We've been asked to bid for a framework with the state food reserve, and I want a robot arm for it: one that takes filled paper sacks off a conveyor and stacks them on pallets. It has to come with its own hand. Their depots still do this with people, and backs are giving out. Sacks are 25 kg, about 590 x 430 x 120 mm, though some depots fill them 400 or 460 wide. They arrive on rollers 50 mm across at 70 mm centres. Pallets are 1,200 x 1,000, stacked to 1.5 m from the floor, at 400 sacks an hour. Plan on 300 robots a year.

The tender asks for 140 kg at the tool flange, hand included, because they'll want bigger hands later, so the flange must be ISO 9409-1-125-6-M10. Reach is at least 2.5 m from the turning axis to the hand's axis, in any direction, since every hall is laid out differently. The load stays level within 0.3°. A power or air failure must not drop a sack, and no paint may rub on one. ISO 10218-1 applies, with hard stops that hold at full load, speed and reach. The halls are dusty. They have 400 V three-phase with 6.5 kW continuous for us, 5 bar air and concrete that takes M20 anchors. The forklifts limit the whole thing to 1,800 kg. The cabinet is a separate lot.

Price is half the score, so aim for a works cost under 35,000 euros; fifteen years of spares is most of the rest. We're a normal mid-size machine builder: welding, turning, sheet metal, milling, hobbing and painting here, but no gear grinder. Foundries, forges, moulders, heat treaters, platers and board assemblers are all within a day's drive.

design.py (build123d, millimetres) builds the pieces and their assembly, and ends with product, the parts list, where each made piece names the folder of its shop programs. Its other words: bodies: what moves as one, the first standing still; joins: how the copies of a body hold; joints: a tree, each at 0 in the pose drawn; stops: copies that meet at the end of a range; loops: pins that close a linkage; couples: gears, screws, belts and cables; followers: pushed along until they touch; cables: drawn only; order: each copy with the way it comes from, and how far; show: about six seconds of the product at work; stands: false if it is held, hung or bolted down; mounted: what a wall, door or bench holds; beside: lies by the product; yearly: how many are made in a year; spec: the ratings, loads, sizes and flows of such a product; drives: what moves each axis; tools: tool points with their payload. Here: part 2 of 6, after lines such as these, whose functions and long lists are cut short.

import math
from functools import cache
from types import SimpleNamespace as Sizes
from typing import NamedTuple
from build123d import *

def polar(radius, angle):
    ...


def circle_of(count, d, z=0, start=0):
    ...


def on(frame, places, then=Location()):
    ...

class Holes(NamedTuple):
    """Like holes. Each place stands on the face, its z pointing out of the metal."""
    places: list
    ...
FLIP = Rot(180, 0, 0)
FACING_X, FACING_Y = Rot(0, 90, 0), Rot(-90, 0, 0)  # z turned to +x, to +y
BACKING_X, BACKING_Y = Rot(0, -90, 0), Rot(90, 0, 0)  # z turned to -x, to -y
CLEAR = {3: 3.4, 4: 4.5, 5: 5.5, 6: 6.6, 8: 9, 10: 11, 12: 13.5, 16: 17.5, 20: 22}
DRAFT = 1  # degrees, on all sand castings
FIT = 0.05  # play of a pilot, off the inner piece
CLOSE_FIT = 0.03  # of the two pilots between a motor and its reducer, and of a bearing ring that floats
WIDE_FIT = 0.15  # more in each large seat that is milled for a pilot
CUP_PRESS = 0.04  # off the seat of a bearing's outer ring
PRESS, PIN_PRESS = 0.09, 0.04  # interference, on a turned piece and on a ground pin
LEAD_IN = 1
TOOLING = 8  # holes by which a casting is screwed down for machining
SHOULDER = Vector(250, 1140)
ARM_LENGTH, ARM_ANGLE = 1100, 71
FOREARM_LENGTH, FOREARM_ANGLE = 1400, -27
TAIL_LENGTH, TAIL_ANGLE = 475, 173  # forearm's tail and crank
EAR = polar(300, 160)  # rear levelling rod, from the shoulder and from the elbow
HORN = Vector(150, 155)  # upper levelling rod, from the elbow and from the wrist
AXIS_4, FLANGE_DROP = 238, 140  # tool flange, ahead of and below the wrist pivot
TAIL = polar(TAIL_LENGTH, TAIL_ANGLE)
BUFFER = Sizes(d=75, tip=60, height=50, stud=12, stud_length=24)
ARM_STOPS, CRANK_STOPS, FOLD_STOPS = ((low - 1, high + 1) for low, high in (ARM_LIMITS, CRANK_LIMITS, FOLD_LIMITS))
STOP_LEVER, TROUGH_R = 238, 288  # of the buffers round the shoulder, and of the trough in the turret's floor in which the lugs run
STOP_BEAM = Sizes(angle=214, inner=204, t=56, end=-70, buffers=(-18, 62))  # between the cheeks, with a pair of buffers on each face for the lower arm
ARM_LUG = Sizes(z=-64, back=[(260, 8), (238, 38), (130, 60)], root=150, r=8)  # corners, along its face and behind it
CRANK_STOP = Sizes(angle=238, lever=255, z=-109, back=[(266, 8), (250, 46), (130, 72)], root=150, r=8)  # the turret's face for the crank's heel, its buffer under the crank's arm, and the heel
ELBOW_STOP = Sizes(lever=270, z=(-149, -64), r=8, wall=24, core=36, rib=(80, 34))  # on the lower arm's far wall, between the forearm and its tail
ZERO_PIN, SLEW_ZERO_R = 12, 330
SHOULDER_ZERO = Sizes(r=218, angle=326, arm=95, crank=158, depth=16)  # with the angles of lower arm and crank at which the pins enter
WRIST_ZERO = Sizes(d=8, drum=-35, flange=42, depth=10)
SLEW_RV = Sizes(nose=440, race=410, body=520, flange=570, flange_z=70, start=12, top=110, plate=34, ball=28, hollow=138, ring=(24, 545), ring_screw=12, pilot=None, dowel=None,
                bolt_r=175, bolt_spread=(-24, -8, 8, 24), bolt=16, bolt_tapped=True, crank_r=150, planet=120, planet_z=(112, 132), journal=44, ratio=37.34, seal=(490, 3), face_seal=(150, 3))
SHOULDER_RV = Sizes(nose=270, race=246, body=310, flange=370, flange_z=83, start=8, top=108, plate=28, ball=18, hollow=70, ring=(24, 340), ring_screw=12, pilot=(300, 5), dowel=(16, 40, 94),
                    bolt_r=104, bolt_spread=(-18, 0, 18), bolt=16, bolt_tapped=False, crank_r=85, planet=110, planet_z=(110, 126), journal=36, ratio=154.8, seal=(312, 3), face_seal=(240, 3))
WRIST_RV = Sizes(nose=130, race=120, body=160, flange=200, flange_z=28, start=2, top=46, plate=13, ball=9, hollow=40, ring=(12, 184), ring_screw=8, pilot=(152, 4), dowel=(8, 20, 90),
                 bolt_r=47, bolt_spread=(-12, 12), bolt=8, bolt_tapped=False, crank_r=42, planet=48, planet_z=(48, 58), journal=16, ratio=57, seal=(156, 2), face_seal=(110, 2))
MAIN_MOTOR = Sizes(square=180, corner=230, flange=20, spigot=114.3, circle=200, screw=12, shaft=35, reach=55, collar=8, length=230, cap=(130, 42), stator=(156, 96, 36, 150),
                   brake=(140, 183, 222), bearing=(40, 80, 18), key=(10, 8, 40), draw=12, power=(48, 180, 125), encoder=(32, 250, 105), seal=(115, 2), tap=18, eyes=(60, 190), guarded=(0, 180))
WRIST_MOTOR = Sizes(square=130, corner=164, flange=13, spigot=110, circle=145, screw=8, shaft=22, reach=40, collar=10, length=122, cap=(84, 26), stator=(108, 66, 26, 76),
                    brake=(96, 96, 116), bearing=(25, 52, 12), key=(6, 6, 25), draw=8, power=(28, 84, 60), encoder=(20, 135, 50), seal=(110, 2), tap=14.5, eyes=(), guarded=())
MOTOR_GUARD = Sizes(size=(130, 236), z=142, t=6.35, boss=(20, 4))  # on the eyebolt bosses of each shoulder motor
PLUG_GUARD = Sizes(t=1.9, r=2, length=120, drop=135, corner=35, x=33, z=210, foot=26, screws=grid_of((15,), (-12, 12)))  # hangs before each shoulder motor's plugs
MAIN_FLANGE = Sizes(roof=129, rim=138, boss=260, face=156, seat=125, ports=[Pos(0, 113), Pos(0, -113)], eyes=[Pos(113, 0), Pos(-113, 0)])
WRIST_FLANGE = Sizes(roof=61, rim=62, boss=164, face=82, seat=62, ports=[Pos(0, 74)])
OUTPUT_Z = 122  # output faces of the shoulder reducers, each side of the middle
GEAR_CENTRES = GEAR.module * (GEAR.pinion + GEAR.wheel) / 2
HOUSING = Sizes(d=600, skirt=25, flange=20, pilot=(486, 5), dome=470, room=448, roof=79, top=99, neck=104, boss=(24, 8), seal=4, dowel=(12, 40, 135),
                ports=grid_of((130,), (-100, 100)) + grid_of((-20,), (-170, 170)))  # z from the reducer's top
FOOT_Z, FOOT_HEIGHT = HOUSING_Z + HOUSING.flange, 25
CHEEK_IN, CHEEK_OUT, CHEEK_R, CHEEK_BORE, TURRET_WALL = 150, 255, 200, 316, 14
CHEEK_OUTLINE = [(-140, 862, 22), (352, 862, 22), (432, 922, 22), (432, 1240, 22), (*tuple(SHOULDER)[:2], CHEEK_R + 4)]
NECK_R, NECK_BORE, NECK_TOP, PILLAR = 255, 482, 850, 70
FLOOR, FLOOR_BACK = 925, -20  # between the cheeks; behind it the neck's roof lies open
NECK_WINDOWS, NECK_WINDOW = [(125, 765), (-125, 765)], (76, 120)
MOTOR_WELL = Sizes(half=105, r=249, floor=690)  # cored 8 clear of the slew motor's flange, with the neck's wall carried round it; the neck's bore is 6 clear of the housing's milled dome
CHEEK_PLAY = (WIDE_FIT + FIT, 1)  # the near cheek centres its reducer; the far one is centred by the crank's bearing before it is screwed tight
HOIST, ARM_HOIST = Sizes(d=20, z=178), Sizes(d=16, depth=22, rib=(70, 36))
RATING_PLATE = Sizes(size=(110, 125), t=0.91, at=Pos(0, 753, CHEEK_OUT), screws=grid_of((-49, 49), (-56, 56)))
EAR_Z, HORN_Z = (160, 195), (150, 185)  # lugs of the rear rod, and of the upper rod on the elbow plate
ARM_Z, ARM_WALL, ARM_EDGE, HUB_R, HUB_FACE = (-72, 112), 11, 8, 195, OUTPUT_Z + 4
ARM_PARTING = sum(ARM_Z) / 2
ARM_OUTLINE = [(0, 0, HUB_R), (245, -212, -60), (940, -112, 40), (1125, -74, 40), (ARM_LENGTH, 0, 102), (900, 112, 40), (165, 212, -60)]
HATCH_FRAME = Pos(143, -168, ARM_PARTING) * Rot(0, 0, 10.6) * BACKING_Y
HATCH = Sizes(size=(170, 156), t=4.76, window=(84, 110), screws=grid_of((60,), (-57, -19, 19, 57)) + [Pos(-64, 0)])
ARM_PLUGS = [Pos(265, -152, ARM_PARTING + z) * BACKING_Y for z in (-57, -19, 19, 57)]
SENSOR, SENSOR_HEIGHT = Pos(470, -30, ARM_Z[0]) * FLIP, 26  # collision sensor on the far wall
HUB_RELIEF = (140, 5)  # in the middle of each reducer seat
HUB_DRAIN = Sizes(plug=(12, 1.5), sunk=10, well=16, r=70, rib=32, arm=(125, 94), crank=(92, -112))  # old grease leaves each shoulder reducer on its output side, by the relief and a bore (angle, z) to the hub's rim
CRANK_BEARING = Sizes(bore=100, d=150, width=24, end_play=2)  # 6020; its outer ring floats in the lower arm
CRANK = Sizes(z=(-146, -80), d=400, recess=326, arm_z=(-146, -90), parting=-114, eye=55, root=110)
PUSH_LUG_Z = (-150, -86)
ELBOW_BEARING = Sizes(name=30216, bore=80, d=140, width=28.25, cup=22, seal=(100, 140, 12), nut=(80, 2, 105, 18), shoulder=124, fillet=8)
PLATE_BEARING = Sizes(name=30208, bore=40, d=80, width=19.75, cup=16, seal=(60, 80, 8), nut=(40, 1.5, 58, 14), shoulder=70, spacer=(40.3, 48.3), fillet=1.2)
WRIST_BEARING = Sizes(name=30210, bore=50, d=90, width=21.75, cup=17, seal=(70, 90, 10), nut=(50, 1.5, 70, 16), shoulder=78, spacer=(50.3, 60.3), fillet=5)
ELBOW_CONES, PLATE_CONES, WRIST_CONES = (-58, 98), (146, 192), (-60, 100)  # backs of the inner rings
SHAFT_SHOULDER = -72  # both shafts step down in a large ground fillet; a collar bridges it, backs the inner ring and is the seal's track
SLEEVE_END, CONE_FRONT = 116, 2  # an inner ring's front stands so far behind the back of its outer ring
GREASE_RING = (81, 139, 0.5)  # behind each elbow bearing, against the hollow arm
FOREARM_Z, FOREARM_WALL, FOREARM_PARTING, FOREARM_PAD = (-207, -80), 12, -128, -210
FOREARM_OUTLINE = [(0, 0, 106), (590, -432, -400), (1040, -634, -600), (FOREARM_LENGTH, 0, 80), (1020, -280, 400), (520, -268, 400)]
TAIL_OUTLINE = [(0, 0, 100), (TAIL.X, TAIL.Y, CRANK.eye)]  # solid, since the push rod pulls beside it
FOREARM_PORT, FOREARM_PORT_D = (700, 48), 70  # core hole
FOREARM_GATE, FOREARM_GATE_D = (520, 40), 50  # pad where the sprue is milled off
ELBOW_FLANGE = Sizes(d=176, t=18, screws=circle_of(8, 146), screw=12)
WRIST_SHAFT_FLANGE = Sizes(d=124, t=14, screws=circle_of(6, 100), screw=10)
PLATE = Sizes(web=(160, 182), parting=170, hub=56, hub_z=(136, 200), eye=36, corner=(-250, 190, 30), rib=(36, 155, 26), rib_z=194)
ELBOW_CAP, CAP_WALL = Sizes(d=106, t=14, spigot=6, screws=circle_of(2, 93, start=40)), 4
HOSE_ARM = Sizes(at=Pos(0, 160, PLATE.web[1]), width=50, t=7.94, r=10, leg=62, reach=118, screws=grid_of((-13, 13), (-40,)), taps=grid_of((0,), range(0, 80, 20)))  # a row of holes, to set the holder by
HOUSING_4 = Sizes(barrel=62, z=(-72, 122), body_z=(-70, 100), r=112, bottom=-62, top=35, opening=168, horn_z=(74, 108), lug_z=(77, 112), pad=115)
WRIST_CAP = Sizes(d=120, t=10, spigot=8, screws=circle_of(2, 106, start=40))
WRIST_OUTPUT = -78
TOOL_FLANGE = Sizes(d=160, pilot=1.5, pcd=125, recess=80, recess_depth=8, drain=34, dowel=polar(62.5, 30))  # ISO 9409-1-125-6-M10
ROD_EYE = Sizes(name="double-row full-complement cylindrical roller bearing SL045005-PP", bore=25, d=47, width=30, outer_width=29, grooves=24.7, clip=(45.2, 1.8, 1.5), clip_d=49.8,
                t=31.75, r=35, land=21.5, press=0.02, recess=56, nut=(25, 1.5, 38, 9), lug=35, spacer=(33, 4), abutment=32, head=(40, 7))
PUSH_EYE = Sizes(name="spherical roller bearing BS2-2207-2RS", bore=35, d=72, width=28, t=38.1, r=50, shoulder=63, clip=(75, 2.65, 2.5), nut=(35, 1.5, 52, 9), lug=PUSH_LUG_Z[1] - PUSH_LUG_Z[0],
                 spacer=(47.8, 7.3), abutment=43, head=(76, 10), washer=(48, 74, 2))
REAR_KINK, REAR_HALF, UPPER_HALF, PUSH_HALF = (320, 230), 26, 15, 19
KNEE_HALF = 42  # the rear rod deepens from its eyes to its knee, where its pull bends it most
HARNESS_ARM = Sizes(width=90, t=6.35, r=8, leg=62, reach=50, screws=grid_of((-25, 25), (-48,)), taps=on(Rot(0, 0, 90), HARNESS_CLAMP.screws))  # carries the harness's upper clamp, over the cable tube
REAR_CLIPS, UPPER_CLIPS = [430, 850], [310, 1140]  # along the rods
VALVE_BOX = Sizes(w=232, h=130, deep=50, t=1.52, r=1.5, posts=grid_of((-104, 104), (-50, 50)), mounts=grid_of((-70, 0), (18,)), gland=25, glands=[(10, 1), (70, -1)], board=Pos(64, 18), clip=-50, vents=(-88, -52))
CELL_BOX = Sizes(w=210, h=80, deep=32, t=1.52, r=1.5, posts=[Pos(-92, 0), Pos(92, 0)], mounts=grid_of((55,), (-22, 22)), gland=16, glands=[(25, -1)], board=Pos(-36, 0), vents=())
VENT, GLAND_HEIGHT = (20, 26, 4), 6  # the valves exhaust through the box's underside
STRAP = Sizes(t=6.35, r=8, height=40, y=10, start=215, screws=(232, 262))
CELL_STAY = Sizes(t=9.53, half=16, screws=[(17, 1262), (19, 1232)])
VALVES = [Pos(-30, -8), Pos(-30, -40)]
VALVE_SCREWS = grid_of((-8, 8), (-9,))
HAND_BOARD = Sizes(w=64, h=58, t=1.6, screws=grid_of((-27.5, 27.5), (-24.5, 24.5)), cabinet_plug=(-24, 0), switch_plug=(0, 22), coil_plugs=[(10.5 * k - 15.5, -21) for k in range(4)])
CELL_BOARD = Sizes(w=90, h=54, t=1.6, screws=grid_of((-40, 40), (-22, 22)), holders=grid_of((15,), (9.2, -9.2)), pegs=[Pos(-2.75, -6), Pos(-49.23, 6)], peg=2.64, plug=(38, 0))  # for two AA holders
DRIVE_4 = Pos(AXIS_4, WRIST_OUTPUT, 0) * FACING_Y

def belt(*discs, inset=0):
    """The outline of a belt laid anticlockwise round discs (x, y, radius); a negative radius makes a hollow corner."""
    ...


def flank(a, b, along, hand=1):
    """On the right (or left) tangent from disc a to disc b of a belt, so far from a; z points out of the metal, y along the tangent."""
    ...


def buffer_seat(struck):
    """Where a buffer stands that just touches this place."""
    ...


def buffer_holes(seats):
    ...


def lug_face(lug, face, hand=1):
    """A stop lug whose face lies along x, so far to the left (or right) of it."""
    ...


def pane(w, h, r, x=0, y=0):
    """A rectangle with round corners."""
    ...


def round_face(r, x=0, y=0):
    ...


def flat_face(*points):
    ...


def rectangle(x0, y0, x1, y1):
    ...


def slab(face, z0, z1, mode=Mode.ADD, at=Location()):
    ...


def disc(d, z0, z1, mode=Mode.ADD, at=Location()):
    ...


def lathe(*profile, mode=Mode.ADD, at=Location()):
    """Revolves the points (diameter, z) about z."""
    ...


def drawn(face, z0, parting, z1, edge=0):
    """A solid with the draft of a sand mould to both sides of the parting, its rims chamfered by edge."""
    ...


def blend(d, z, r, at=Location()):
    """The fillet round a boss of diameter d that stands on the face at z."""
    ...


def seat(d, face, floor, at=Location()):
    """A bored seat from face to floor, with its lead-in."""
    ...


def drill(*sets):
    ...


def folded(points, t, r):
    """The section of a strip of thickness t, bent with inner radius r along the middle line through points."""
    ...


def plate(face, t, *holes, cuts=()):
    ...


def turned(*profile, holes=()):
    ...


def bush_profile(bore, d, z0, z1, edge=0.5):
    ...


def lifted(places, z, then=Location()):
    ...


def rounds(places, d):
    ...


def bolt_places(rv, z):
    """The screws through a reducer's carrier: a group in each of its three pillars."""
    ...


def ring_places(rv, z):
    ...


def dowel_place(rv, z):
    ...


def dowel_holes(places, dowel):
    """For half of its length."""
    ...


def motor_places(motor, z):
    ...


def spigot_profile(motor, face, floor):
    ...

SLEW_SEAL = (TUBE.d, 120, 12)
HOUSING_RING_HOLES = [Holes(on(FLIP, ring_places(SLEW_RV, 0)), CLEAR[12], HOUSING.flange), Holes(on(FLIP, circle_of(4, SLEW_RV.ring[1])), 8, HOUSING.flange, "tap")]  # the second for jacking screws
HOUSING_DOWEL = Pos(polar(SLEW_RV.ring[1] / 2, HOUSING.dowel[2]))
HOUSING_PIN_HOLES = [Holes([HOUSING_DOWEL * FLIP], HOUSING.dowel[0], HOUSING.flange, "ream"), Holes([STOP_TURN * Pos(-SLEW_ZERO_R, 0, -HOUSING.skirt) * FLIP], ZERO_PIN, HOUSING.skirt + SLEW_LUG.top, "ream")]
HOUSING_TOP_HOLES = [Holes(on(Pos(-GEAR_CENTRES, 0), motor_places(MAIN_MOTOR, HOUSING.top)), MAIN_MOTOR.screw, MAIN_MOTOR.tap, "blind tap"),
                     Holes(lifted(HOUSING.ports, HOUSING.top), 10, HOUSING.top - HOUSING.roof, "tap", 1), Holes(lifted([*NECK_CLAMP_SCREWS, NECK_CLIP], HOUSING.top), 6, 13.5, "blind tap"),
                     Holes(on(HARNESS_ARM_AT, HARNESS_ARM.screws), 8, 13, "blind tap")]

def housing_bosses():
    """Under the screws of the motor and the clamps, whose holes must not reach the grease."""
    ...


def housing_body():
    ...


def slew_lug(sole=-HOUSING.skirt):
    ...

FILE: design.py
def make_slew_housing():
    with BuildPart() as housing:
        add([housing_body(), slew_lug(), *housing_bosses()])
        seat(SLEW_SEAL[1], HOUSING.top, HOUSING.top - HOUSING.seal - SLEW_SEAL[2])
        disc(HOUSING.neck, HOUSING.roof, HOUSING.top, Mode.SUBTRACT)
        lathe((0, HOUSING.top), *spigot_profile(MAIN_MOTOR, HOUSING.top, HOUSING.roof), (0, HOUSING.roof), mode=Mode.SUBTRACT, at=Pos(-GEAR_CENTRES, 0))
        drill(*HOUSING_RING_HOLES, *HOUSING_PIN_HOLES, *HOUSING_TOP_HOLES)
    return housing.part


# ================================================================ turret, in side view
UPRIGHT = FACING_Y
CHEEK_FRAMES = [Pos(SHOULDER) * turn for turn in (Location(), Rot(0, 180, 0))]
CHEEK_SEAT, CHEEK_PILOTS = OUTPUT_Z + SHOULDER_RV.flange_z, [SHOULDER_RV.flange + play for play in CHEEK_PLAY]
CHEEK_TOP, CHEEK_ZERO = SHOULDER.Y + CHEEK_R - 6, SHOULDER + polar(SHOULDER_ZERO.r, SHOULDER_ZERO.angle)
CHEEK_HOLES = [Holes(on(at, ring_places(SHOULDER_RV, CHEEK_SEAT)), 12, 26, "blind tap") for at in CHEEK_FRAMES]
CHEEK_ZERO_HOLES = Holes([Pos(CHEEK_ZERO) * turn * Pos(0, 0, CHEEK_OUT) for turn in (Location(), FLIP)], ZERO_PIN, CHEEK_OUT - CHEEK_IN, "ream")
FOOT_HOLES = [Holes(on(UPRIGHT, ring_places(SLEW_RV, FOOT_Z), FLIP), SLEW_RV.ring_screw, FOOT_HEIGHT, "tap"),
              Holes([UPRIGHT * Pos(0, 0, FOOT_Z) * HOUSING_DOWEL * FLIP], HOUSING.dowel[0], FOOT_HEIGHT, "ream")]
CHEEK_TOOLING, CHEEK_WINDOW = [(-50, 740), (50, 740), (150, 885), (370, 890)], 20  # the last two screws pass the inner walls by cored windows
LEG_MARKS = Holes([Pos(x, y, 0) * turn * Pos(0, 0, CHEEK_OUT) for x, y in ((0, 700), (425, 930), (436, 1228), (-25, 1060)) for turn in (Location(), FLIP)], 17, 0, "point")  # of fixture legs
FLOOR_TOOLING = [Pos(SHOULDER.X + x, FLOOR, z) * UPRIGHT for x in (-80, 80) for z in (-90, -30, 30, 90)]  # these also drain the trough
TURRET_TOOLING = [Holes([Pos(x, y, 0) * turn * Pos(0, 0, CHEEK_OUT) for x, y in CHEEK_TOOLING for turn in (Location(), FLIP)], TOOLING, 2 * TURRET_WALL),
                  Holes(FLOOR_TOOLING, TOOLING, FLOOR - NECK_TOP + TURRET_WALL)]
CELL_STAY_SCREWS = [Pos(x, y, EAR_Z[0]) * FLIP for x, y in CELL_STAY.screws]
BEAM_FRAME = Pos(SHOULDER) * Rot(0, 0, STOP_BEAM.angle)
BEAM_BUFFERS = [BEAM_FRAME * Pos(STOP_LEVER, hand * STOP_BEAM.t / 2, z) * turn for hand, turn in ((-1, BACKING_Y), (1, FACING_Y)) for z in STOP_BEAM.buffers]  # lower arm back, then forward
CRANK_OUTLINE = [(0, 0, CRANK.root), (TAIL_LENGTH, 0, CRANK.eye)]
CRANK_BUFFER = Pos(SHOULDER) * Rot(0, 0, CRANK_STOPS[1]) * buffer_seat(flank(*CRANK_OUTLINE, CRANK_STOP.lever, -1))
TURRET_BUFFERS = [*BEAM_BUFFERS, Pos(0, 0, CRANK_STOP.z) * CRANK_BUFFER]
TURRET_JIG_HOLES = [Holes(TURRET_BUFFERS[:2], BUFFER.stud, STOP_BEAM.t, "tap"), Holes(TURRET_BUFFERS[-1:], BUFFER.stud, BUFFER.stud_length + 2, "tap"), Holes(CELL_STAY_SCREWS, 8, 16, "blind tap"),
                    Holes(on(Pos(SHOULDER.X, CHEEK_TOP), [Pos(0, 0, z) for z in (-HOIST.z, HOIST.z)], UPRIGHT), HOIST.d, CHEEK_TOP - SHOULDER.Y - CHEEK_BORE / 2 + 1, "tap"),
                    Holes(on(RATING_PLATE.at, RATING_PLATE.screws), 3, 7, "blind tap")]


def stop_faces():
    """Sections of the beam for the lower arm's buffers, and of the step beside it for the crank."""
    half, far = STOP_BEAM.t / 2, 2 * TROUGH_R
    haunch = rectangle(STOP_BEAM.inner, half, far, STOP_LEVER / 2) - round_face(TROUGH_R)
    step = CRANK_BUFFER * FACING_X * rectangle(0, -far, far, far) & Pos(SHOULDER) * Rot(0, 0, CRANK_STOP.angle) * rectangle(0, -far, far, 0)
    return [BEAM_FRAME * rectangle(STOP_BEAM.inner, -half, far, half), BEAM_FRAME * haunch], step


def motor_well(wall=0):
    return round_face(MOTOR_WELL.r + wall) & pane(400, 2 * (MOTOR_WELL.half + wall), 20, x=FLOOR_BACK - 200)


@cache
def turret_skin():
    with BuildPart() as skin:
        add(drawn(belt(*CHEEK_OUTLINE), -CHEEK_OUT, 0, CHEEK_OUT, 6))
        disc(2 * NECK_R - 2, FOOT_Z, NECK_TOP, at=UPRIGHT)
        disc(HOUSING.d, FOOT_Z, FOOT_Z + FOOT_HEIGHT, at=UPRIGHT)
        blend(2 * NECK_R - 2, FOOT_Z + FOOT_HEIGHT, 8, UPRIGHT)
        slab(motor_well(TURRET_WALL), FOOT_Z, NECK_TOP, at=UPRIGHT)
        add(drawn(pane(2 * PILLAR + 9, 235, 12, y=FOOT_Z + 125), -CHEEK_OUT, 0, CHEEK_OUT))
    return skin.part


EAR_OUTLINE = [(*tuple(SHOULDER + EAR)[:2], 40), (-20, 1110, 40), (150, 1240, 40)]


CHEEK_FLAT = pane(150, 30, 2, SHOULDER.X, CHEEK_TOP + 15)  # each is milled with its cheek's seat, and the casting stands on them while its foot is milled
GAP_BACK, GAP_FRONT, GAP_TOP = -330, 520, 1420


@cache
def turret_gap(stock=0):
    """What the core between the cheeks takes away."""
    beam, step = stop_faces()
    with BuildPart() as gap:
        slab(rectangle(FLOOR_BACK, FLOOR, GAP_FRONT, GAP_TOP), -CHEEK_IN, CHEEK_IN)
        disc(2 * TROUGH_R, -CHEEK_IN, CHEEK_IN, at=Pos(SHOULDER))
        for face in beam:
            slab(face, STOP_BEAM.end, CHEEK_IN, Mode.SUBTRACT)
        slab(step, -CHEEK_IN, STOP_BEAM.end, Mode.SUBTRACT)
        slab(rectangle(GAP_BACK, NECK_TOP, FLOOR_BACK, GAP_TOP), -CHEEK_IN, CHEEK_IN)
        slab(CHEEK_FLAT, -CHEEK_OUT, CHEEK_OUT, at=Pos(0, stock))
    return gap.part


@cache
def turret_room(stock=0):
    inner, gap = CHEEK_OUT - TURRET_WALL, CHEEK_IN + TURRET_WALL
    with BuildPart() as room:
        slab(belt(*CHEEK_OUTLINE, inset=TURRET_WALL + 3), -inner, inner)
        disc(NECK_BORE, FOOT_Z, NECK_TOP - TURRET_WALL, at=UPRIGHT)
        slab(pane(280, 300, 60, x=20), NECK_TOP - 30, NECK_TOP + 15, at=UPRIGHT)
        slab(pane(120, 440, 30), NECK_TOP - 30, NECK_TOP + 15, at=UPRIGHT)
        for face in (rectangle(GAP_BACK, NECK_TOP - TURRET_WALL, FLOOR_BACK + TURRET_WALL, GAP_TOP), rectangle(FLOOR_BACK, FLOOR, GAP_FRONT, GAP_TOP), round_face(TROUGH_R + TURRET_WALL, SHOULDER.X, SHOULDER.Y)):
            slab(face, -gap, gap, Mode.SUBTRACT)
        slab(belt((0, 0, 2 * ZERO_PIN), (10, 50, 2 * ZERO_PIN)), -CHEEK_OUT, CHEEK_OUT, Mode.SUBTRACT, Pos(CHEEK_ZERO))
        disc(2 * CHEEK_R + 4, -CHEEK_OUT, CHEEK_OUT, Mode.SUBTRACT, Pos(SHOULDER))
        slab(round_face(60, *CHEEK_OUTLINE[3][:2]), -CHEEK_OUT, CHEEK_OUT, Mode.SUBTRACT)
        disc(CHEEK_BORE - 2 * stock, -CHEEK_OUT, CHEEK_OUT, at=Pos(SHOULDER))
        for x, y in CHEEK_TOOLING[2:]:
            disc(CHEEK_WINDOW, -inner, inner, at=Pos(x, y))
        slab(motor_well(), MOTOR_WELL.floor, NECK_TOP, at=UPRIGHT)
        for x, y in NECK_WINDOWS:
            slab(pane(*NECK_WINDOW, 18, x, y), -CHEEK_OUT, CHEEK_OUT)
    return room.part


@cache
def turret_ear():
    with BuildPart() as ear:
        slab(belt(*EAR_OUTLINE), *EAR_Z)
    return ear.part


def make_turret():
    with BuildPart() as turret:
        add(turret_skin())
        add(turret_ear())
        add([turret_gap(), turret_room()], mode=Mode.SUBTRACT)
        seat(HOUSING.pilot[0], FOOT_Z, FOOT_Z + HOUSING.pilot[1] + 2, UPRIGHT)
        for at, pilot in zip(CHEEK_FRAMES, CHEEK_PILOTS):
            seat(pilot, CHEEK_OUT, CHEEK_SEAT, at)
        seat(ROD_EYE.bore, *EAR_Z[::-1], Pos(SHOULDER + EAR))
        drill(*CHEEK_HOLES, CHEEK_ZERO_HOLES, *FOOT_HOLES, LEG_MARKS, *TURRET_TOOLING, *TURRET_JIG_HOLES)
    return turret.part


def make_rating_plate():
    return plate(pane(*RATING_PLATE.size, 4), RATING_PLATE.t, cuts=rounds(RATING_PLATE.screws, CLEAR[3]))


def eye_places(motor):
    """The tops of a motor's eyebolt bosses."""
    return [Pos(0, motor.square / 2 + MOTOR_GUARD.boss[1], z) * FACING_Y for z in motor.eyes]


GUARD_AT = Pos(0, MAIN_MOTOR.square / 2 + MOTOR_GUARD.boss[1], MOTOR_GUARD.z) * FACING_Y


def make_motor_guard():
    return plate(pane(*MOTOR_GUARD.size, 10), MOTOR_GUARD.t, cuts=rounds(on(GUARD_AT.inverse(), eye_places(MAIN_MOTOR)), CLEAR[8]))


def plug_guard_places(motor):
    """A motor is tapped for the guard on either side of its sockets."""
    return [Pos(0, socket_places(motor)[0].position.Y, PLUG_GUARD.z) * Rot(0, turn, 0) * Pos(PLUG_GUARD.x, 0) for turn in motor.guarded]


PLUG_GUARD_LINE = [(PLUG_GUARD.foot, -PLUG_GUARD.t / 2), (0, -PLUG_GUARD.t / 2), (0, -PLUG_GUARD.drop)]
PLUG_GUARD_TAPS = on(BACKING_Y, PLUG_GUARD.screws)
PLUG_GUARD_HOLES = Holes(on(BACKING_Y, lifted(PLUG_GUARD.screws, PLUG_GUARD.t)), CLEAR[6], PLUG_GUARD.t)


def make_plug_guard():
    g = PLUG_GUARD
    with BuildPart() as guard:
        slab(folded(PLUG_GUARD_LINE, g.t, g.r), -g.length / 2, g.length / 2)
        fillet(guard.edges().filter_by(Axis.X).group_by(Axis.Y)[0], g.corner)
        drill(PLUG_GUARD_HOLES)
    return guard.part


def flange_holes(rv, flange, motor):
    return [Holes(ring_places(rv, flange.seat), CLEAR[rv.ring_screw], flange.seat - rv.top), Holes(motor_places(motor, flange.face), motor.screw, motor.tap, "blind tap")]


MAIN_FLANGE_HOLES = [Holes(ring_places(SHOULDER_RV, MAIN_FLANGE.rim), 20, MAIN_FLANGE.rim - MAIN_FLANGE.seat, "flat"), *flange_holes(SHOULDER_RV, MAIN_FLANGE, MAIN_MOTOR),
                     Holes(lifted(MAIN_FLANGE.ports, MAIN_FLANGE.face), 10, MAIN_FLANGE.face - MAIN_FLANGE.roof, "tap", 1), Holes(lifted(MAIN_FLANGE.eyes, MAIN_FLANGE.face), 10, 16, "blind tap")]
WRIST_FLANGE_HOLES = [*flange_holes(WRIST_RV, WRIST_FLANGE, WRIST_MOTOR), Holes(lifted(WRIST_FLANGE.ports, WRIST_FLANGE.face), 10, 26, "blind tap", 1)]  # the port opens into the recess's wall


def flange_profile(rv, flange, motor):
    """Its recess sits on the reducer's pilot, and is bored in one chucking with the motor's seat."""
    d, recess, f = rv.flange - FIT, rv.pilot[0], flange
    return [(recess + 1, rv.top), (d - 2, rv.top), (d, rv.top + 1), (d, f.rim - 1), (d - 2, f.rim), (f.boss, f.rim), (f.boss, f.face - 1), (f.boss - 2, f.face),
            *spigot_profile(motor, f.face, f.roof), (recess - 4, f.roof), (recess, f.roof - 2), (recess, rv.top + 0.5)]


def make_motor_flange():
    return turned(*flange_profile(SHOULDER_RV, MAIN_FLANGE, MAIN_MOTOR), holes=MAIN_FLANGE_HOLES)


def make_wrist_motor_flange():
    return turned(*flange_profile(WRIST_RV, WRIST_FLANGE, WRIST_MOTOR), holes=WRIST_FLANGE_HOLES)


# ================================================================ lower arm and crank
def cup_floors(bearing, cones):
    """Where the backs of the two outer rings rest."""
    return cones[0] + bearing.width, cones[1] - bearing.width


AT_ELBOW = Pos(ARM_LENGTH, 0)
ARM_HUB_WALL, ARM_BOSS, ARM_BEARING_WALL = 85, 50, 32
ELBOW_FLOORS = [floor + way * GREASE_RING[2] for floor, way in zip(cup_floors(ELBOW_BEARING, ELBOW_CONES), (1, -1))]
HUB_DOWEL = dowel_place(SHOULDER_RV, OUTPUT_Z)
ARM_HUB_HOLES = [Holes(bolt_places(SHOULDER_RV, OUTPUT_Z), 16, 25, "blind tap"), dowel_holes([HUB_DOWEL], SHOULDER_RV.dowel),
                 Holes([Pos(polar(SHOULDER_ZERO.r, SHOULDER_ZERO.angle - SHOULDER_ZERO.arm)) * Pos(0, 0, ARM_Z[1])], ZERO_PIN, SHOULDER_ZERO.depth, "blind ream")]

ARM_LUGS = [Rot(0, 0, STOP_BEAM.angle - stop) * lug_face(ARM_LUG, STOP_BEAM.t / 2 + BUFFER.height, hand) for stop, hand in zip(ARM_STOPS, (1, -1))]
FOREARM_STRUCK = [flank(*FOREARM_OUTLINE[:2], ELBOW_STOP.lever), flank(*TAIL_OUTLINE, ELBOW_STOP.lever, -1)]  # folded, stretched
ELBOW_SEATS = [AT_ELBOW * Rot(0, 0, stop - TAIL_ANGLE) * buffer_seat(struck) for stop, struck in zip(FOLD_STOPS, FOREARM_STRUCK)]
ELBOW_BOSS = belt(*[(*tuple((at * Pos(0, hand * (BUFFER.d - ELBOW_STOP.r) / 2, -ELBOW_STOP.r)).position)[:2], ELBOW_STOP.r) for at in ELBOW_SEATS for hand in (-1, 1)])
ELBOW_BUFFERS = on(Pos(0, 0, ELBOW_STOP.z[1]), ELBOW_SEATS, Rot(0, DRAFT, 0) * Pos(ELBOW_STOP.z[1] - ELBOW_STOP.z[0] - BUFFER.d / 2, 0))
STOP_RIB_AT = Pos(ELBOW_BOSS.center().X, ARM_OUTLINE[2][1] - ARM_OUTLINE[2][2], ARM_PARTING) * Rot(0, 0, -90) * FACING_X
ARM_HOIST_AT = AT_ELBOW * Pos(ARM_OUTLINE[4][2], 0, ARM_PARTING) * FACING_X
CRANK_BEARING_SEAT = (CRANK_BEARING.d + CLOSE_FIT, ARM_Z[0], ARM_Z[0] + CRANK_BEARING.width + CRANK_BEARING.end_play)
ARM_TOOLING = [(-165, 0), (60, 160), (ARM_LENGTH - 70, 48), (ARM_LENGTH - 70, -48)]
ARM_JIG_HOLES = [Holes([Pos(x, y, z) * turn for x, y in ARM_TOOLING for z, turn in ((ARM_Z[1], Location()), (ARM_Z[0], FLIP))], TOOLING, ARM_BOSS + 2),
                 Holes(on(HATCH_FRAME, HATCH.screws), 8, 22, "tap"), Holes([*ARM_PLUGS, SENSOR], 12, ARM_WALL + 4, "tap"),
                 buffer_holes(ELBOW_BUFFERS), Holes([ARM_HOIST_AT], ARM_HOIST.d, ARM_HOIST.depth, "blind tap")]


def hub_drain(angle, z, rim, face):
    """A well in the hub's relief, the bore from it to the rim, and the thread for its plug, which is sunk to where the wall is thick."""
    mouth, top = Rot(0, 0, angle) * Pos(rim, 0, z) * FACING_X, Rot(0, 0, angle) * Pos(HUB_DRAIN.r, 0) * face * Pos(0, 0, OUTPUT_Z)
    d, pitch = HUB_DRAIN.plug
    return [Holes([top], HUB_DRAIN.well, OUTPUT_Z - abs(z) + 4, "flat"), Holes([mouth], d - pitch, rim - HUB_DRAIN.r - HUB_DRAIN.well / 2, "blind", pitch),
            Holes([mouth], d + 1, HUB_DRAIN.sunk - 1 - 2 * pitch, "blind", pitch), Holes([mouth], d, HUB_DRAIN.sunk + 13, "blind tap", pitch)]


ARM_DRAIN, CRANK_DRAIN = hub_drain(*HUB_DRAIN.arm, HUB_R - 1, Location()), hub_drain(*HUB_DRAIN.crank, CRANK.d / 2, FLIP)


def hub_relief():
    d, depth = HUB_RELIEF
    return turned((0, OUTPUT_Z - depth), (d - 4, OUTPUT_Z - depth), (d + 6, HUB_FACE + 4), (0, HUB_FACE + 4))


@cache
def arm_skin():
    with BuildPart() as skin:
        add(drawn(belt(*ARM_OUTLINE), ARM_Z[0], ARM_PARTING, ARM_Z[1], ARM_EDGE))
        add([drawn(lug, ARM_LUG.z, ARM_PARTING, ARM_Z[1], 4) for lug in ARM_LUGS])
        add(drawn(ELBOW_BOSS, *ELBOW_STOP.z, ELBOW_STOP.z[1]))
        add(drawn(round_face(SHOULDER_RV.nose / 2 + 16), ARM_Z[1], ARM_Z[1], HUB_FACE))
        add(hub_relief(), mode=Mode.SUBTRACT)
    return skin.part


def hatch_cut():
    """The flat for the hub cover."""
    return HATCH_FRAME * Solid.extrude(pane(HATCH.size[0] + 8, 200, 2), (0, 0, 20))


@cache
def arm_room():
    with BuildPart() as room:
        slab(belt(*ARM_OUTLINE, inset=ARM_WALL + 1), ARM_Z[0] + ARM_WALL, ARM_Z[1] - ARM_WALL)
        fillet(room.faces().filter_by(Plane.XY).edges(), 8)
        disc(SHOULDER_RV.nose + 10, ARM_HUB_WALL, ARM_Z[1], Mode.SUBTRACT)
        slab(pane(HUB_R - 40, HUB_DRAIN.rib, 12, HUB_R / 2 + 25), HUB_DRAIN.arm[1] - HUB_DRAIN.rib / 2, ARM_Z[1], Mode.SUBTRACT, Rot(0, 0, HUB_DRAIN.arm[0]))
        disc(CRANK_BEARING.d + 40, ARM_Z[0], ARM_Z[0] + ARM_BEARING_WALL, Mode.SUBTRACT)
        for z0, z1 in ((ARM_Z[0], ARM_Z[0] + ARM_BOSS), (ARM_Z[1] - ARM_BOSS, ARM_Z[1])):
            disc(ELBOW_BEARING.d + 52, z0, z1, Mode.SUBTRACT, AT_ELBOW)
        slab(pane(160, 400, 2, ELBOW_BOSS.center().X), ARM_Z[0], ARM_Z[0] + ELBOW_STOP.wall, Mode.SUBTRACT)
        disc(ELBOW_STOP.core, ELBOW_STOP.z[0] + ELBOW_STOP.wall, 0, at=Pos(ELBOW_BOSS.center()))
        # Two ribs from wall to wall feed the far elbow boss and the stop's thick wall as they freeze; the first takes the hoist ring
        for (width, t), at in ((ARM_HOIST.rib, ARM_HOIST_AT), (ELBOW_STOP.rib, STOP_RIB_AT)):
            slab(pane(ARM_Z[1] - ARM_Z[0], width, 2), -t, 0, Mode.SUBTRACT, at)
        disc(CRANK_BEARING.d - 14, ARM_Z[0], 0)
        disc(ELBOW_BEARING.shoulder, *ARM_Z, at=AT_ELBOW)
        slab(pane(*HATCH.window, 15), -30, 0, at=HATCH_FRAME)
    return room.part


def make_lower_arm():
    with BuildPart() as arm:
        add(arm_skin())
        add([arm_room(), hatch_cut()], mode=Mode.SUBTRACT)
        seat(SHOULDER_RV.nose, HUB_FACE, OUTPUT_Z)
        seat(*CRANK_BEARING_SEAT)
        for face, floor in zip(ARM_Z, ELBOW_FLOORS):
            seat(ELBOW_BEARING.d - CUP_PRESS, face, floor, AT_ELBOW)
        drill(*ARM_HUB_HOLES, *ARM_JIG_HOLES, *ARM_DRAIN)
    return arm.part


def make_hub_cover():
    return plate(pane(*HATCH.size, 6), HATCH.t, cuts=rounds(HATCH.screws, CLEAR[8]))


CRANK_STUB = ARM_Z[0] + CRANK_BEARING.width
CRANK_HOLES = [Holes(on(FLIP, bolt_places(SHOULDER_RV, OUTPUT_Z)), 16, 26, "blind tap"), dowel_holes([FLIP * HUB_DOWEL], SHOULDER_RV.dowel),
               Holes([Pos(polar(SHOULDER_ZERO.r, SHOULDER_ZERO.angle - SHOULDER_ZERO.crank)) * Pos(0, 0, CRANK.z[0]) * FLIP], ZERO_PIN, SHOULDER_ZERO.depth, "blind ream")]
HEEL_FRAME = Rot(0, 0, CRANK_STOP.angle - CRANK_STOPS[0])
HEEL_BUFFER = HEEL_FRAME * Pos(STOP_LEVER, BUFFER.height, CRANK_STOP.z) * BACKING_Y
CRANK_TOOLING = [(-124, 124), (-124, -124), (230, 0), (380, 0)]
CRANK_POCKET = belt((86, 0, 22), (124, -26, 22), (124, 26, 22))  # between the groups of screws
CRANK_JIG_HOLES = [Holes([Pos(x, y, CRANK.z[1]) for x, y in CRANK_TOOLING], TOOLING, 68), buffer_holes([HEEL_BUFFER])]


@cache
def crank_body():
    z0, z1 = CRANK.z
    with BuildPart() as body:
        lathe((0, z1), (CRANK.d - 60, z1), (CRANK.d - 18, z1 - 10), (CRANK.d - 1, z1 - 28), (CRANK.d, CRANK.parting), (CRANK.d - 1, z0), (0, z0))
        add(drawn(belt(*CRANK_OUTLINE), CRANK.arm_z[0], CRANK.parting, CRANK.arm_z[1], 4))
        add(drawn(HEEL_FRAME * lug_face(CRANK_STOP, BUFFER.height), z0, CRANK.parting, z1, 3))
        add(drawn(round_face(CRANK.eye - 10, TAIL_LENGTH), PUSH_LUG_Z[0], CRANK.parting, PUSH_LUG_Z[1]))
        add(drawn(round_face(58), z1, z1, ARM_Z[0]))
        lathe((0, z0), (CRANK.recess + 4, z0), (CRANK.recess, -HUB_FACE - 2), (CRANK.recess - 4, -HUB_FACE), (0, -HUB_FACE), mode=Mode.SUBTRACT)
        add(FLIP * hub_relief(), mode=Mode.SUBTRACT)
        for angle in (0, 120, 240):
            extrude(Rot(0, 0, angle) * Pos(0, 0, z1) * CRANK_POCKET, 26, dir=(0, 0, -1), taper=12, mode=Mode.SUBTRACT)
    return body.part


def crank_hollow():
    return Solid.revolve(flat_face((0, 0, -96), (28, 0, -96), (32, 0, -92), (34, 0, CRANK_STUB + 4), (0, 0, CRANK_STUB + 4)), 360, Axis.Z)


def make_crank():
    d = CRANK_BEARING.bore
    with BuildPart() as crank:
        add(crank_body())
        lathe((0, ARM_Z[0]), (d, ARM_Z[0]), (d, CRANK_STUB - LEAD_IN), (d - 2 * LEAD_IN, CRANK_STUB), (0, CRANK_STUB))
        add(crank_hollow(), mode=Mode.SUBTRACT)
        seat(SHOULDER_RV.nose, -HUB_FACE, -OUTPUT_Z)
        seat(PUSH_EYE.bore, PUSH_LUG_Z[1], PUSH_LUG_Z[0], Pos(TAIL_LENGTH, 0))
        drill(*CRANK_HOLES, *CRANK_JIG_HOLES, *CRANK_DRAIN)
    return crank.part


# ================================================================ forearm and elbow
AT_TIP = Pos(FOREARM_LENGTH, 0)
SHAFT_SEATS = [(Location(), ELBOW_BEARING.seal[0], ELBOW_FLANGE), (AT_TIP, WRIST_BEARING.seal[0], WRIST_SHAFT_FLANGE)]
FOREARM_BOSS, FOREARM_NEAR_BOSS = 36, 20
FOREARM_HOLES = [Holes(on(at, lifted(flange.screws, FOREARM_PAD), FLIP), flange.screw, 30, "blind tap") for at, _, flange in SHAFT_SEATS]
FOREARM_TOOLING = [(-380, 47), (-200, 25), (112, 45), (112, -45), (FOREARM_LENGTH - 90, 10)]
FOREARM_JIG_HOLES = [Holes([Pos(x, y, FOREARM_Z[1]) for x, y in FOREARM_TOOLING] + [Pos(x, y, FOREARM_Z[0]) * FLIP for x, y in FOREARM_TOOLING if x > 0], TOOLING, 75)]


@cache
def forearm_skin():
    with BuildPart() as skin:
        add(drawn(belt(*TAIL_OUTLINE), CRANK.arm_z[0], FOREARM_PARTING, CRANK.arm_z[1], 4))
        add(drawn(round_face(CRANK.eye - 10, TAIL.X, TAIL.Y), PUSH_LUG_Z[0], FOREARM_PARTING, PUSH_LUG_Z[1]))
        add(drawn(belt(*FOREARM_OUTLINE), FOREARM_Z[0], FOREARM_PARTING, FOREARM_Z[1], ARM_EDGE))
        for at, _, flange in SHAFT_SEATS:
            add(at * drawn(round_face(flange.d / 2 + 2), FOREARM_PAD, FOREARM_Z[0], FOREARM_Z[0]))
        add(drawn(round_face(FOREARM_GATE_D / 2, *FOREARM_GATE), FOREARM_PAD, FOREARM_Z[0], FOREARM_Z[0]))
    return skin.part


@cache
def forearm_room():
    with BuildPart() as room:
        slab(belt(*FOREARM_OUTLINE, inset=FOREARM_WALL + 1), FOREARM_Z[0] + FOREARM_WALL, FOREARM_Z[1] - FOREARM_WALL)
        fillet(room.faces().filter_by(Plane.XY).edges(), 8)
        for at, d, flange in SHAFT_SEATS:
            disc(flange.d + 16, FOREARM_Z[0], FOREARM_Z[0] + FOREARM_BOSS, Mode.SUBTRACT, at)
            disc(d + 30, FOREARM_Z[1] - FOREARM_NEAR_BOSS, FOREARM_Z[1], Mode.SUBTRACT, at)
        slab(pane(200, 2 * BUFFER.d, 2), -ELBOW_STOP.wall, 0, Mode.SUBTRACT, Pos(0, 0, FOREARM_PARTING) * FOREARM_STRUCK[0])
        slab(round_face(FOREARM_PORT_D / 2, *FOREARM_PORT), FOREARM_Z[0], FOREARM_PARTING)
    return room.part


def make_forearm():
    with BuildPart() as forearm:
        add(forearm_skin())
        add(forearm_room(), mode=Mode.SUBTRACT)
        for at, d, _ in SHAFT_SEATS:
            seat(d, FOREARM_PAD, FOREARM_Z[1], at)
        seat(PUSH_EYE.bore, PUSH_LUG_Z[1], PUSH_LUG_Z[0], Pos(TAIL))
        drill(*FOREARM_HOLES, *FOREARM_JIG_HOLES)
    return forearm.part


def shaft_head(flange, d):
    z = FOREARM_PAD - flange.t
    return [(0, z), (flange.d - 4, z), (flange.d, z + 2), (flange.d, FOREARM_PAD), (d - FIT, FOREARM_PAD)]


def shaft_step(bearing, shoulder, end, edge=0.3):
    """Shoulder, the seat of a pair of taper roller bearings, and the thread for their nut."""
    body, d = bearing.seal[0] - FIT, bearing.bore
    return [(body, shoulder - edge), (body - 2 * edge, shoulder), (d, shoulder), (d, end - 2), (d - 4, end)]


def centre_hole(end):
    return [(4.6, end), (0, end - 4)]


def shaft_holes(flange):
    return [Holes(lifted(flange.screws, FOREARM_PAD - flange.t, FLIP), CLEAR[flange.screw], flange.t)]


ELBOW_THREAD_END = SLEEVE_END + ELBOW_BEARING.nut[3] + 1
PLATE_THREAD_END, WRIST_THREAD_END = PLATE_CONES[1] + PLATE_BEARING.nut[3] + 2, WRIST_CONES[1] + WRIST_BEARING.nut[3] + 3
# Diameter, place and radius of the fillet at each step
ELBOW_FILLETS = [(ELBOW_BEARING.seal[0] - FIT, FOREARM_PAD, LEAD_IN), (ELBOW_BEARING.bore, SHAFT_SHOULDER, ELBOW_BEARING.fillet),
                 (PLATE_BEARING.seal[0] - FIT, ELBOW_THREAD_END, PLATE_BEARING.fillet), (PLATE_BEARING.bore, PLATE_CONES[0], PLATE_BEARING.fillet)]
WRIST_FILLETS = [(WRIST_BEARING.seal[0] - FIT, FOREARM_PAD, LEAD_IN), (WRIST_BEARING.bore, SHAFT_SHOULDER, WRIST_BEARING.fillet)]


def stepped_shaft(profile, fillets, flange):
    with BuildPart() as shaft:
        lathe(*profile)
        for step in fillets:
            blend(*step)
        drill(*shaft_holes(flange))
    return shaft.part


def make_elbow_shaft():
    return stepped_shaft([*shaft_head(ELBOW_FLANGE, ELBOW_BEARING.seal[0]), *shaft_step(ELBOW_BEARING, SHAFT_SHOULDER, ELBOW_THREAD_END), (PLATE_BEARING.seal[0] - FIT, ELBOW_THREAD_END),
                          *shaft_step(PLATE_BEARING, PLATE_CONES[0], PLATE_THREAD_END, 1.5), *centre_hole(PLATE_THREAD_END)], ELBOW_FILLETS, ELBOW_FLANGE)


def make_wrist_shaft():
    return stepped_shaft([*shaft_head(WRIST_SHAFT_FLANGE, WRIST_BEARING.seal[0]), *shaft_step(WRIST_BEARING, SHAFT_SHOULDER, WRIST_THREAD_END), *centre_hole(WRIST_THREAD_END)], WRIST_FILLETS, WRIST_SHAFT_FLANGE)


def shaft_collar(bearing, cones):
    """Its bore is chamfered clear of the shaft's fillet."""
    bore, d, r, z0, z1 = bearing.bore + CLOSE_FIT, bearing.seal[0] - FIT, bearing.fillet, SHAFT_SHOULDER, cones[0]
    return turned((bore + 2 * r, z0), (d - 0.6, z0), (d, z0 + 0.3), (d, z1 - 1.5), (d - 3, z1), (bore + 1, z1), (bore, z1 - 0.5), (bore, z0 + r))


def make_elbow_collar():
    return shaft_collar(ELBOW_BEARING, ELBOW_CONES)


def make_wrist_collar():
    return shaft_collar(WRIST_BEARING, WRIST_CONES)


def make_elbow_sleeve():
    return turned(*bush_profile(ELBOW_BEARING.bore + FIT, ELBOW_BEARING.seal[0] - FIT, ELBOW_CONES[1], SLEEVE_END, 1.5))


def cone_spacer(bearing, cones):
    """Ground to length at assembly, to set the pair's preload; the nut is torqued against it"""
    far, near = cup_floors(bearing, cones)
    return turned(*bush_profile(*bearing.spacer, far - CONE_FRONT, near + CONE_FRONT))


def make_plate_spacer():
    return cone_spacer(PLATE_BEARING, PLATE_CONES)


def make_wrist_spacer():
    return cone_spacer(WRIST_BEARING, WRIST_CONES)


def cap_holes(sizes):
    return Holes(lifted(sizes.screws, sizes.t), CLEAR[4], sizes.t)


def cap(sizes, bearing):
    d, inside = bearing.d - CUP_PRESS - 2 * FIT, bearing.d - 2 * CAP_WALL
    return turned((0, sizes.t), (sizes.d - 4, sizes.t), (sizes.d, sizes.t - 2), (sizes.d, 0), (d, 0), (d, 1 - sizes.spigot), (d - 1, -sizes.spigot), (inside, -sizes.spigot), (inside, sizes.t - CAP_WALL), (0, sizes.t - CAP_WALL),
                  holes=[cap_holes(sizes)])


def make_elbow_cap():
    return cap(ELBOW_CAP, PLATE_BEARING)


def make_wrist_cap():
    return cap(WRIST_CAP, WRIST_BEARING)


HOSE_ARM_SCREWS = on(HOSE_ARM.at, HOSE_ARM.screws)
PLATE_TOOLING = [(-170, 110), (48, 118), (-60, 60)]
PLATE_CAP_HOLES = Holes(lifted(ELBOW_CAP.screws, PLATE.hub_z[1]), 4, 9, "blind tap")
PLATE_JIG_HOLES = [Holes([Pos(x, y, PLATE.web[1]) for x, y in PLATE_TOOLING], TOOLING, PLATE.web[1] - PLATE.web[0]), Holes(HOSE_ARM_SCREWS, 8, PLATE.web[1] - PLATE.web[0], "tap")]


@cache
def elbow_plate_body():
    with BuildPart() as body:
        add(drawn(belt((0, 0, PLATE.hub + 2), (HORN.X, HORN.Y, PLATE.eye + 2), PLATE.corner, (EAR.X, EAR.Y, PLATE.eye + 2)), PLATE.web[0], PLATE.parting, PLATE.web[1], 3))
        root, reach, tip = PLATE.rib
        add(drawn(belt((0, 0, root), (*tuple(HORN.normalized() * reach)[:2], tip)), PLATE.parting, PLATE.parting, PLATE.rib_z))
        add(drawn(round_face(PLATE.hub - 2), PLATE.hub_z[0], PLATE.parting, PLATE.hub_z[1]))
        for eye, (z0, z1) in ((EAR, (PLATE.parting, EAR_Z[1])), (HORN, HORN_Z)):
            add(drawn(round_face(PLATE.eye - 6, eye.X, eye.Y), z0, PLATE.parting, z1))
    return body.part


def make_elbow_plate():
    with BuildPart() as piece:
        add(elbow_plate_body())
        disc(PLATE_BEARING.shoulder, *PLATE.hub_z, Mode.SUBTRACT)
        for face, floor in zip(PLATE.hub_z, cup_floors(PLATE_BEARING, PLATE_CONES)):
            seat(PLATE_BEARING.d - CUP_PRESS, face, floor)
        seat(ROD_EYE.bore, *EAR_Z, Pos(EAR))
        seat(ROD_EYE.bore, *EAR_Z[::-1], Pos(EAR))
        seat(ROD_EYE.bore, *HORN_Z[::-1], Pos(HORN))
        drill(*PLATE_JIG_HOLES, PLATE_CAP_HOLES)
    return piece.part


def clip_arm_line(arm):
    """Middle line of an angle that carries a holder or clamp, as (y, z)."""
    return [(-arm.leg, arm.t / 2), (0, arm.t / 2), (0, arm.reach)]


def clip_arm_tip(arm):
    return Pos(0, arm.t / 2, arm.reach - 15) * FACING_Y


def clip_arm_holes(arm):
    return [Holes(lifted(arm.screws, arm.t), CLEAR[8], arm.t), Holes(on(clip_arm_tip(arm), arm.taps), 6, arm.t, "tap")]


def clip_arm(arm):
    with BuildPart() as piece:
        slab(folded(clip_arm_line(arm), arm.t, arm.r), -arm.width / 2, arm.width / 2, at=Location(Plane.YZ))
        drill(*clip_arm_holes(arm))
    return piece.part


def make_conduit_arm():
    return clip_arm(HOSE_ARM)


def make_harness_arm():
    return clip_arm(HARNESS_ARM)


# ================================================================ rods, cut from plate and bored
def rod_outline(eye, length, half, kink=None):
    """An eye at each end of a bar, which may be cranked through kink."""
    a, b, blend, outer = Vector(0, 0), Vector(length, 0), 60, 240
    knee = Vector(kink) if kink else (a + b) / 2
    way_a, way_b, run = (knee - a).normalized(), (knee - b).normalized(), math.sqrt((eye.r + blend) ** 2 - (half + blend) ** 2) + 6
    blends = lambda end, way, hand: (*tuple(end + way * run + Vector(-way.Y, way.X) * hand * (half + blend))[:2], -blend)
    under, over = [], []
    if kink:
        inward = -(way_a + way_b).normalized()
        centre = knee + inward * (outer / math.sin(math.radians(way_a.get_angle(way_b) / 2)))
        under, over = [(centre.X, centre.Y, KNEE_HALF - outer)], [(centre.X, centre.Y, KNEE_HALF + outer)]
    return belt((0, 0, eye.r), blends(a, way_a, -1), *under, blends(b, way_b, 1), (length, 0, eye.r), blends(b, way_b, -1), *over, blends(a, way_a, 1))


def shouldered_seat(eye, at):
    """The bearing lies between a shoulder and a bore circlip."""
    disc(eye.shoulder, -eye.t / 2, eye.t / 2, Mode.SUBTRACT, at)
    seat(eye.d, eye.t / 2, -eye.width / 2, at)
    disc(eye.clip[0], eye.width / 2, eye.width / 2 + eye.clip[1], Mode.SUBTRACT, at)


def through_seat(eye, at):
    """The bearing is pressed in (N7) and carries two snap rings, which lie in a recess at each end of the seat."""
    for side in (at, at * FLIP):
        disc(eye.recess, eye.land / 2, eye.t / 2, Mode.SUBTRACT, side)
    seat(eye.d - eye.press, eye.land / 2, -eye.land / 2, at)


def rod(eye, eye_seat, length, outline, *holes):
    with BuildPart() as piece:
        slab(outline, -eye.t / 2, eye.t / 2)
        for at in (Location(), Pos(length, 0)):
            eye_seat(eye, at)
        drill(*holes)
    return piece.part


REAR_SLOPE = math.degrees(math.atan2(-REAR_KINK[1], ARM_LENGTH - REAR_KINK[0]))
REAR_CLIP_PLACES = [Pos(x, REAR_KINK[1] * (ARM_LENGTH - x) / (ARM_LENGTH - REAR_KINK[0]), ROD_EYE.t / 2) * Rot(0, 0, REAR_SLOPE) for x in REAR_CLIPS]
UPPER_CLIP_PLACES = [Pos(x, 0, ROD_EYE.t / 2) for x in UPPER_CLIPS]
REAR_ROD_HOLES, UPPER_ROD_HOLES = (Holes(places, 6, 14, "blind tap") for places in (REAR_CLIP_PLACES, UPPER_CLIP_PLACES))


def rod_tooling(eye, length, kink=None):
    """A hole 90 from each eye."""
    knee = Vector(kink or (length / 2, 0))
    return Holes([Pos(end + (knee - end).normalized() * 90) * Pos(0, 0, eye.t / 2) for end in (Vector(0, 0), Vector(length, 0))], TOOLING, eye.t)


ROD_TOOLING = Sizes(rear=rod_tooling(ROD_EYE, ARM_LENGTH, REAR_KINK), upper=rod_tooling(ROD_EYE, FOREARM_LENGTH), push=rod_tooling(PUSH_EYE, ARM_LENGTH))
ROD_OUTLINES = Sizes(rear=rod_outline(ROD_EYE, ARM_LENGTH, REAR_HALF, REAR_KINK), upper=rod_outline(ROD_EYE, FOREARM_LENGTH, UPPER_HALF), push=rod_outline(PUSH_EYE, ARM_LENGTH, PUSH_HALF))


def make_rear_rod():
    return rod(ROD_EYE, through_seat, ARM_LENGTH, ROD_OUTLINES.rear, ROD_TOOLING.rear, REAR_ROD_HOLES)


def make_upper_rod():
    return rod(ROD_EYE, through_seat, FOREARM_LENGTH, ROD_OUTLINES.upper, ROD_TOOLING.upper, UPPER_ROD_HOLES)


def make_push_rod():
    return rod(PUSH_EYE, shouldered_seat, ARM_LENGTH, ROD_OUTLINES.push, ROD_TOOLING.push)


def pin_end(eye):
    return eye.spacer[1] + eye.width + eye.nut[3] + 3


def pin(eye):
    (head, high), d, end = eye.head, eye.bore, pin_end(eye)
    return turned((0, -eye.lug - high), (head - 4, -eye.lug - high), (head, 2 - eye.lug - high), (head, -eye.lug), (d + PIN_PRESS, -eye.lug), (d + PIN_PRESS, -3), (d, -1), (d, end - 1.5), (d - 3, end), (0, end))


def spacer(eye):
    (d, length), bore = eye.spacer, eye.bore + 0.1
    return turned((bore + 1, 0), (d - 1, 0), (d, 0.5), (d, length - (d - eye.abutment) / 2), (eye.abutment, length), (bore + 1, length), (bore, length - 0.5), (bore, 0.5))


def make_rod_pin():
    return pin(ROD_EYE)


def make_push_pin():
    return pin(PUSH_EYE)


def make_rod_spacer():
    return spacer(ROD_EYE)


def make_push_spacer():
    return spacer(PUSH_EYE)


# ================================================================ wrist
WRIST_LEDGE = WRIST_OUTPUT + WRIST_FLANGE.rim
WRIST_POCKET = [(66, -56), (140, -56), (116, -20), (116, 40), (140, 86), (66, 86)]  # x, z; open below
WRIST_AXIS = Pos(AXIS_4, 0, 0) * UPRIGHT
WRIST_RING_HOLES = Holes(on(DRIVE_4, ring_places(WRIST_RV, WRIST_FLANGE.rim), FLIP), 8, 19, "blind tap")
HORN_SPOT_FACE = Holes([Pos(HORN) * Pos(0, 0, HOUSING_4.horn_z[0]) * FLIP], ROD_EYE.head[0] + 4, HOUSING_4.lug_z[0] - HOUSING_4.horn_z[0], "flat")
STRAP_SCREWS = [Pos(x, STRAP.y, 0) * turn * Pos(0, 0, HOUSING_4.pad) for turn in (Location(), FLIP) for x in STRAP.screws]
WRIST_TOOLING = Holes([Pos(x, y, HOUSING_4.horn_z[1]) for x, y in ((45, 75), (120, 105), (85, 62))], TOOLING, HOUSING_4.horn_z[1] - HOUSING_4.horn_z[0])
WRIST_JIG_HOLES = [Holes(STRAP_SCREWS, 6, 12, "blind tap")]
WRIST_SIDE_HOLES = [Holes(lifted(WRIST_CAP.screws, HOUSING_4.z[1]), 4, 12, "blind tap"),
                    Holes([Pos(AXIS_4, WRIST_ZERO.drum, HOUSING_4.r)], WRIST_ZERO.d, HOUSING_4.r - WRIST_RV.flange / 2 + 1, "ream")]


HORN_OUTLINE = [(30, 0, 52), (HORN.X, HORN.Y, PLATE.eye), (50, 78, 30)]


@cache
def wrist_skin():
    h = HOUSING_4
    with BuildPart() as skin:
        add(drawn(round_face(h.barrel + 1), h.z[0], 0, h.z[1]))
        add(drawn(belt((20, 0, 58), (AXIS_4 - 30, h.bottom + 14, 12), (AXIS_4 - 30, h.top - 14, 12)), h.body_z[0], 0, h.body_z[1], 6))
        disc(2 * h.r, h.bottom, h.top, at=WRIST_AXIS)
        add(drawn(pane(64, 34, 8, sum(STRAP.screws) / 2, STRAP.y), -h.pad, 0, h.pad))
        add(drawn(belt(*HORN_OUTLINE), h.horn_z[0], h.horn_z[0], h.horn_z[1], 4))
        add(drawn(round_face(PLATE.eye - 7, HORN.X, HORN.Y), h.horn_z[1], h.horn_z[1], h.lug_z[1]))
    return skin.part


@cache
def wrist_room(stock=0):
    h = HOUSING_4
    with BuildPart() as room:
        disc(WRIST_BEARING.shoulder, *h.z)
        disc(h.opening - 2 * stock, h.bottom, h.top + 20, at=WRIST_AXIS)
        slab(flat_face(*[(x, -z) for x, z in WRIST_POCKET]), h.bottom - 8, 24, at=UPRIGHT)
    return room.part


def make_wrist_housing():
    h = HOUSING_4
    with BuildPart() as housing:
        add(wrist_skin())
        add(wrist_room(), mode=Mode.SUBTRACT)
        for face, floor in zip(h.z, cup_floors(WRIST_BEARING, WRIST_CONES)):
            seat(WRIST_BEARING.d - CUP_PRESS, face, floor)
        seat(WRIST_RV.flange + WIDE_FIT, h.bottom, WRIST_LEDGE, WRIST_AXIS)
        seat(ROD_EYE.bore, *h.lug_z[::-1], Pos(HORN))
        drill(WRIST_RING_HOLES, HORN_SPOT_FACE, WRIST_TOOLING, *WRIST_JIG_HOLES, *WRIST_SIDE_HOLES)
    return housing.part


TOOL_HEIGHT = FLANGE_DROP + WRIST_OUTPUT
TOOL_SCREWS = circle_of(6, TOOL_FLANGE.pcd)
TOOL_TOP_HOLES = [Holes(bolt_places(WRIST_RV, TOOL_HEIGHT), 8, 18, "blind tap"), dowel_holes([dowel_place(WRIST_RV, TOOL_HEIGHT)], WRIST_RV.dowel)]
TOOL_ZERO_HOLE = Holes([Pos(-TOOL_FLANGE.d / 2, 0, WRIST_ZERO.flange) * BACKING_X], WRIST_ZERO.d, WRIST_ZERO.depth, "blind")  # reamed to its floor
TOOL_FACE_HOLES = [Holes(lifted(TOOL_SCREWS, 0, FLIP), 10, 22, "blind tap"), Holes([Pos(TOOL_FLANGE.dowel) * FLIP], 10, 12, "blind ream")]
TOOL_DRAIN = Pos(0, TOOL_FLANGE.d / 2, TOOL_FLANGE.drain) * FACING_Y  # from the reducer's hollow, down and out to the rim
TOOL_DRAIN_HOLES = [Holes([Pos(0, 0, TOOL_HEIGHT)], 16, TOOL_HEIGHT - TOOL_FLANGE.drain + 5, "blind", 1), Holes([TOOL_DRAIN], 9, TOOL_FLANGE.d / 2 - 2, "blind", 1), Holes([TOOL_DRAIN], 10, 11, "blind tap", 1)]


def make_tool_flange():
    t, top = TOOL_FLANGE, TOOL_HEIGHT + TOOL_FLANGE.pilot
    return turned((0, t.recess_depth), (t.recess, t.recess_depth), (t.recess, 1), (t.recess + 2, 0), (t.d - 2, 0), (t.d, 1), (t.d, top - 0.5), (t.d - 1, top), (WRIST_RV.nose + 1, top),
                  (WRIST_RV.nose, top - 0.5), (WRIST_RV.nose, TOOL_HEIGHT), (0, TOOL_HEIGHT), holes=[*TOOL_TOP_HOLES, *TOOL_FACE_HOLES, *TOOL_DRAIN_HOLES, TOOL_ZERO_HOLE])


# ================================================================ sheet boxes, z out of the back
def chassis_line(box):
    y, z = (box.h - box.t) / 2, box.deep - box.t - box.r - 0.5
    return [(-y, z), (-y, box.t / 2), (y, box.t / 2), (y, z)]

def cover_line(box):
    x, z = (box.w - box.t) / 2, box.deep - box.t / 2
    return [(-x, 0), (-x, z), (x, z), (x, 0)]


def chassis_width(box):
    return box.w - 2 * box.t - 0.6


def gland_places(box):
    return [Pos(x, hand * box.h / 2, box.deep / 2) * (FACING_Y if hand > 0 else BACKING_Y) for x, hand in box.glands]


def vent_places(box):
    return [Pos(x, -box.h / 2, box.deep / 2) * BACKING_Y for x in box.vents]


BOX_CLIP = Pos(VALVE_BOX.clip, VALVE_BOX.h / 2, VALVE_BOX.deep / 2) * FACING_Y


def chassis_holes(box, board):
    holes = [Holes(lifted(places, box.t), CLEAR[d], box.t) for places, d in ((box.posts, 4), (box.mounts, 6), (on(box.board, board.screws), 3))]
    if box is VALVE_BOX:
        holes += [Holes(lifted([at * p for at in VALVES for p in VALVE_SCREWS], box.t), CLEAR[3], box.t), Holes([BOX_CLIP], CLEAR[6], box.t)]
    return [*holes, Holes(gland_places(box), box.gland + 0.5, box.t)]


def chassis(box, board):
    with BuildPart() as piece:
        slab(folded(chassis_line(box), box.t, box.r), -chassis_width(box) / 2, chassis_width(box) / 2, at=Location(Plane.YZ))
        for at in vent_places(box):
            slab(pane(*VENT), -box.t, 0, Mode.SUBTRACT, at)
        drill(*chassis_holes(box, board))
    return piece.part


def cover_holes(box):
    return [Holes(lifted(box.posts, box.deep), CLEAR[4], box.t)]


def cover(box):
    with BuildPart() as piece:
        slab(folded(cover_line(box), box.t, box.r), -box.h / 2, box.h / 2, at=Location(Plane.XZ))
        drill(*cover_holes(box))
    return piece.part


def make_valve_chassis():
    return chassis(VALVE_BOX, HAND_BOARD)


def make_valve_cover():
    return cover(VALVE_BOX)


def make_cell_chassis():
    return chassis(CELL_BOX, CELL_BOARD)


def make_cell_cover():
    return cover(CELL_BOX)


def make_hand_board():
    return plate(pane(HAND_BOARD.w, HAND_BOARD.h, 2), HAND_BOARD.t, cuts=rounds(HAND_BOARD.screws, 3.2))
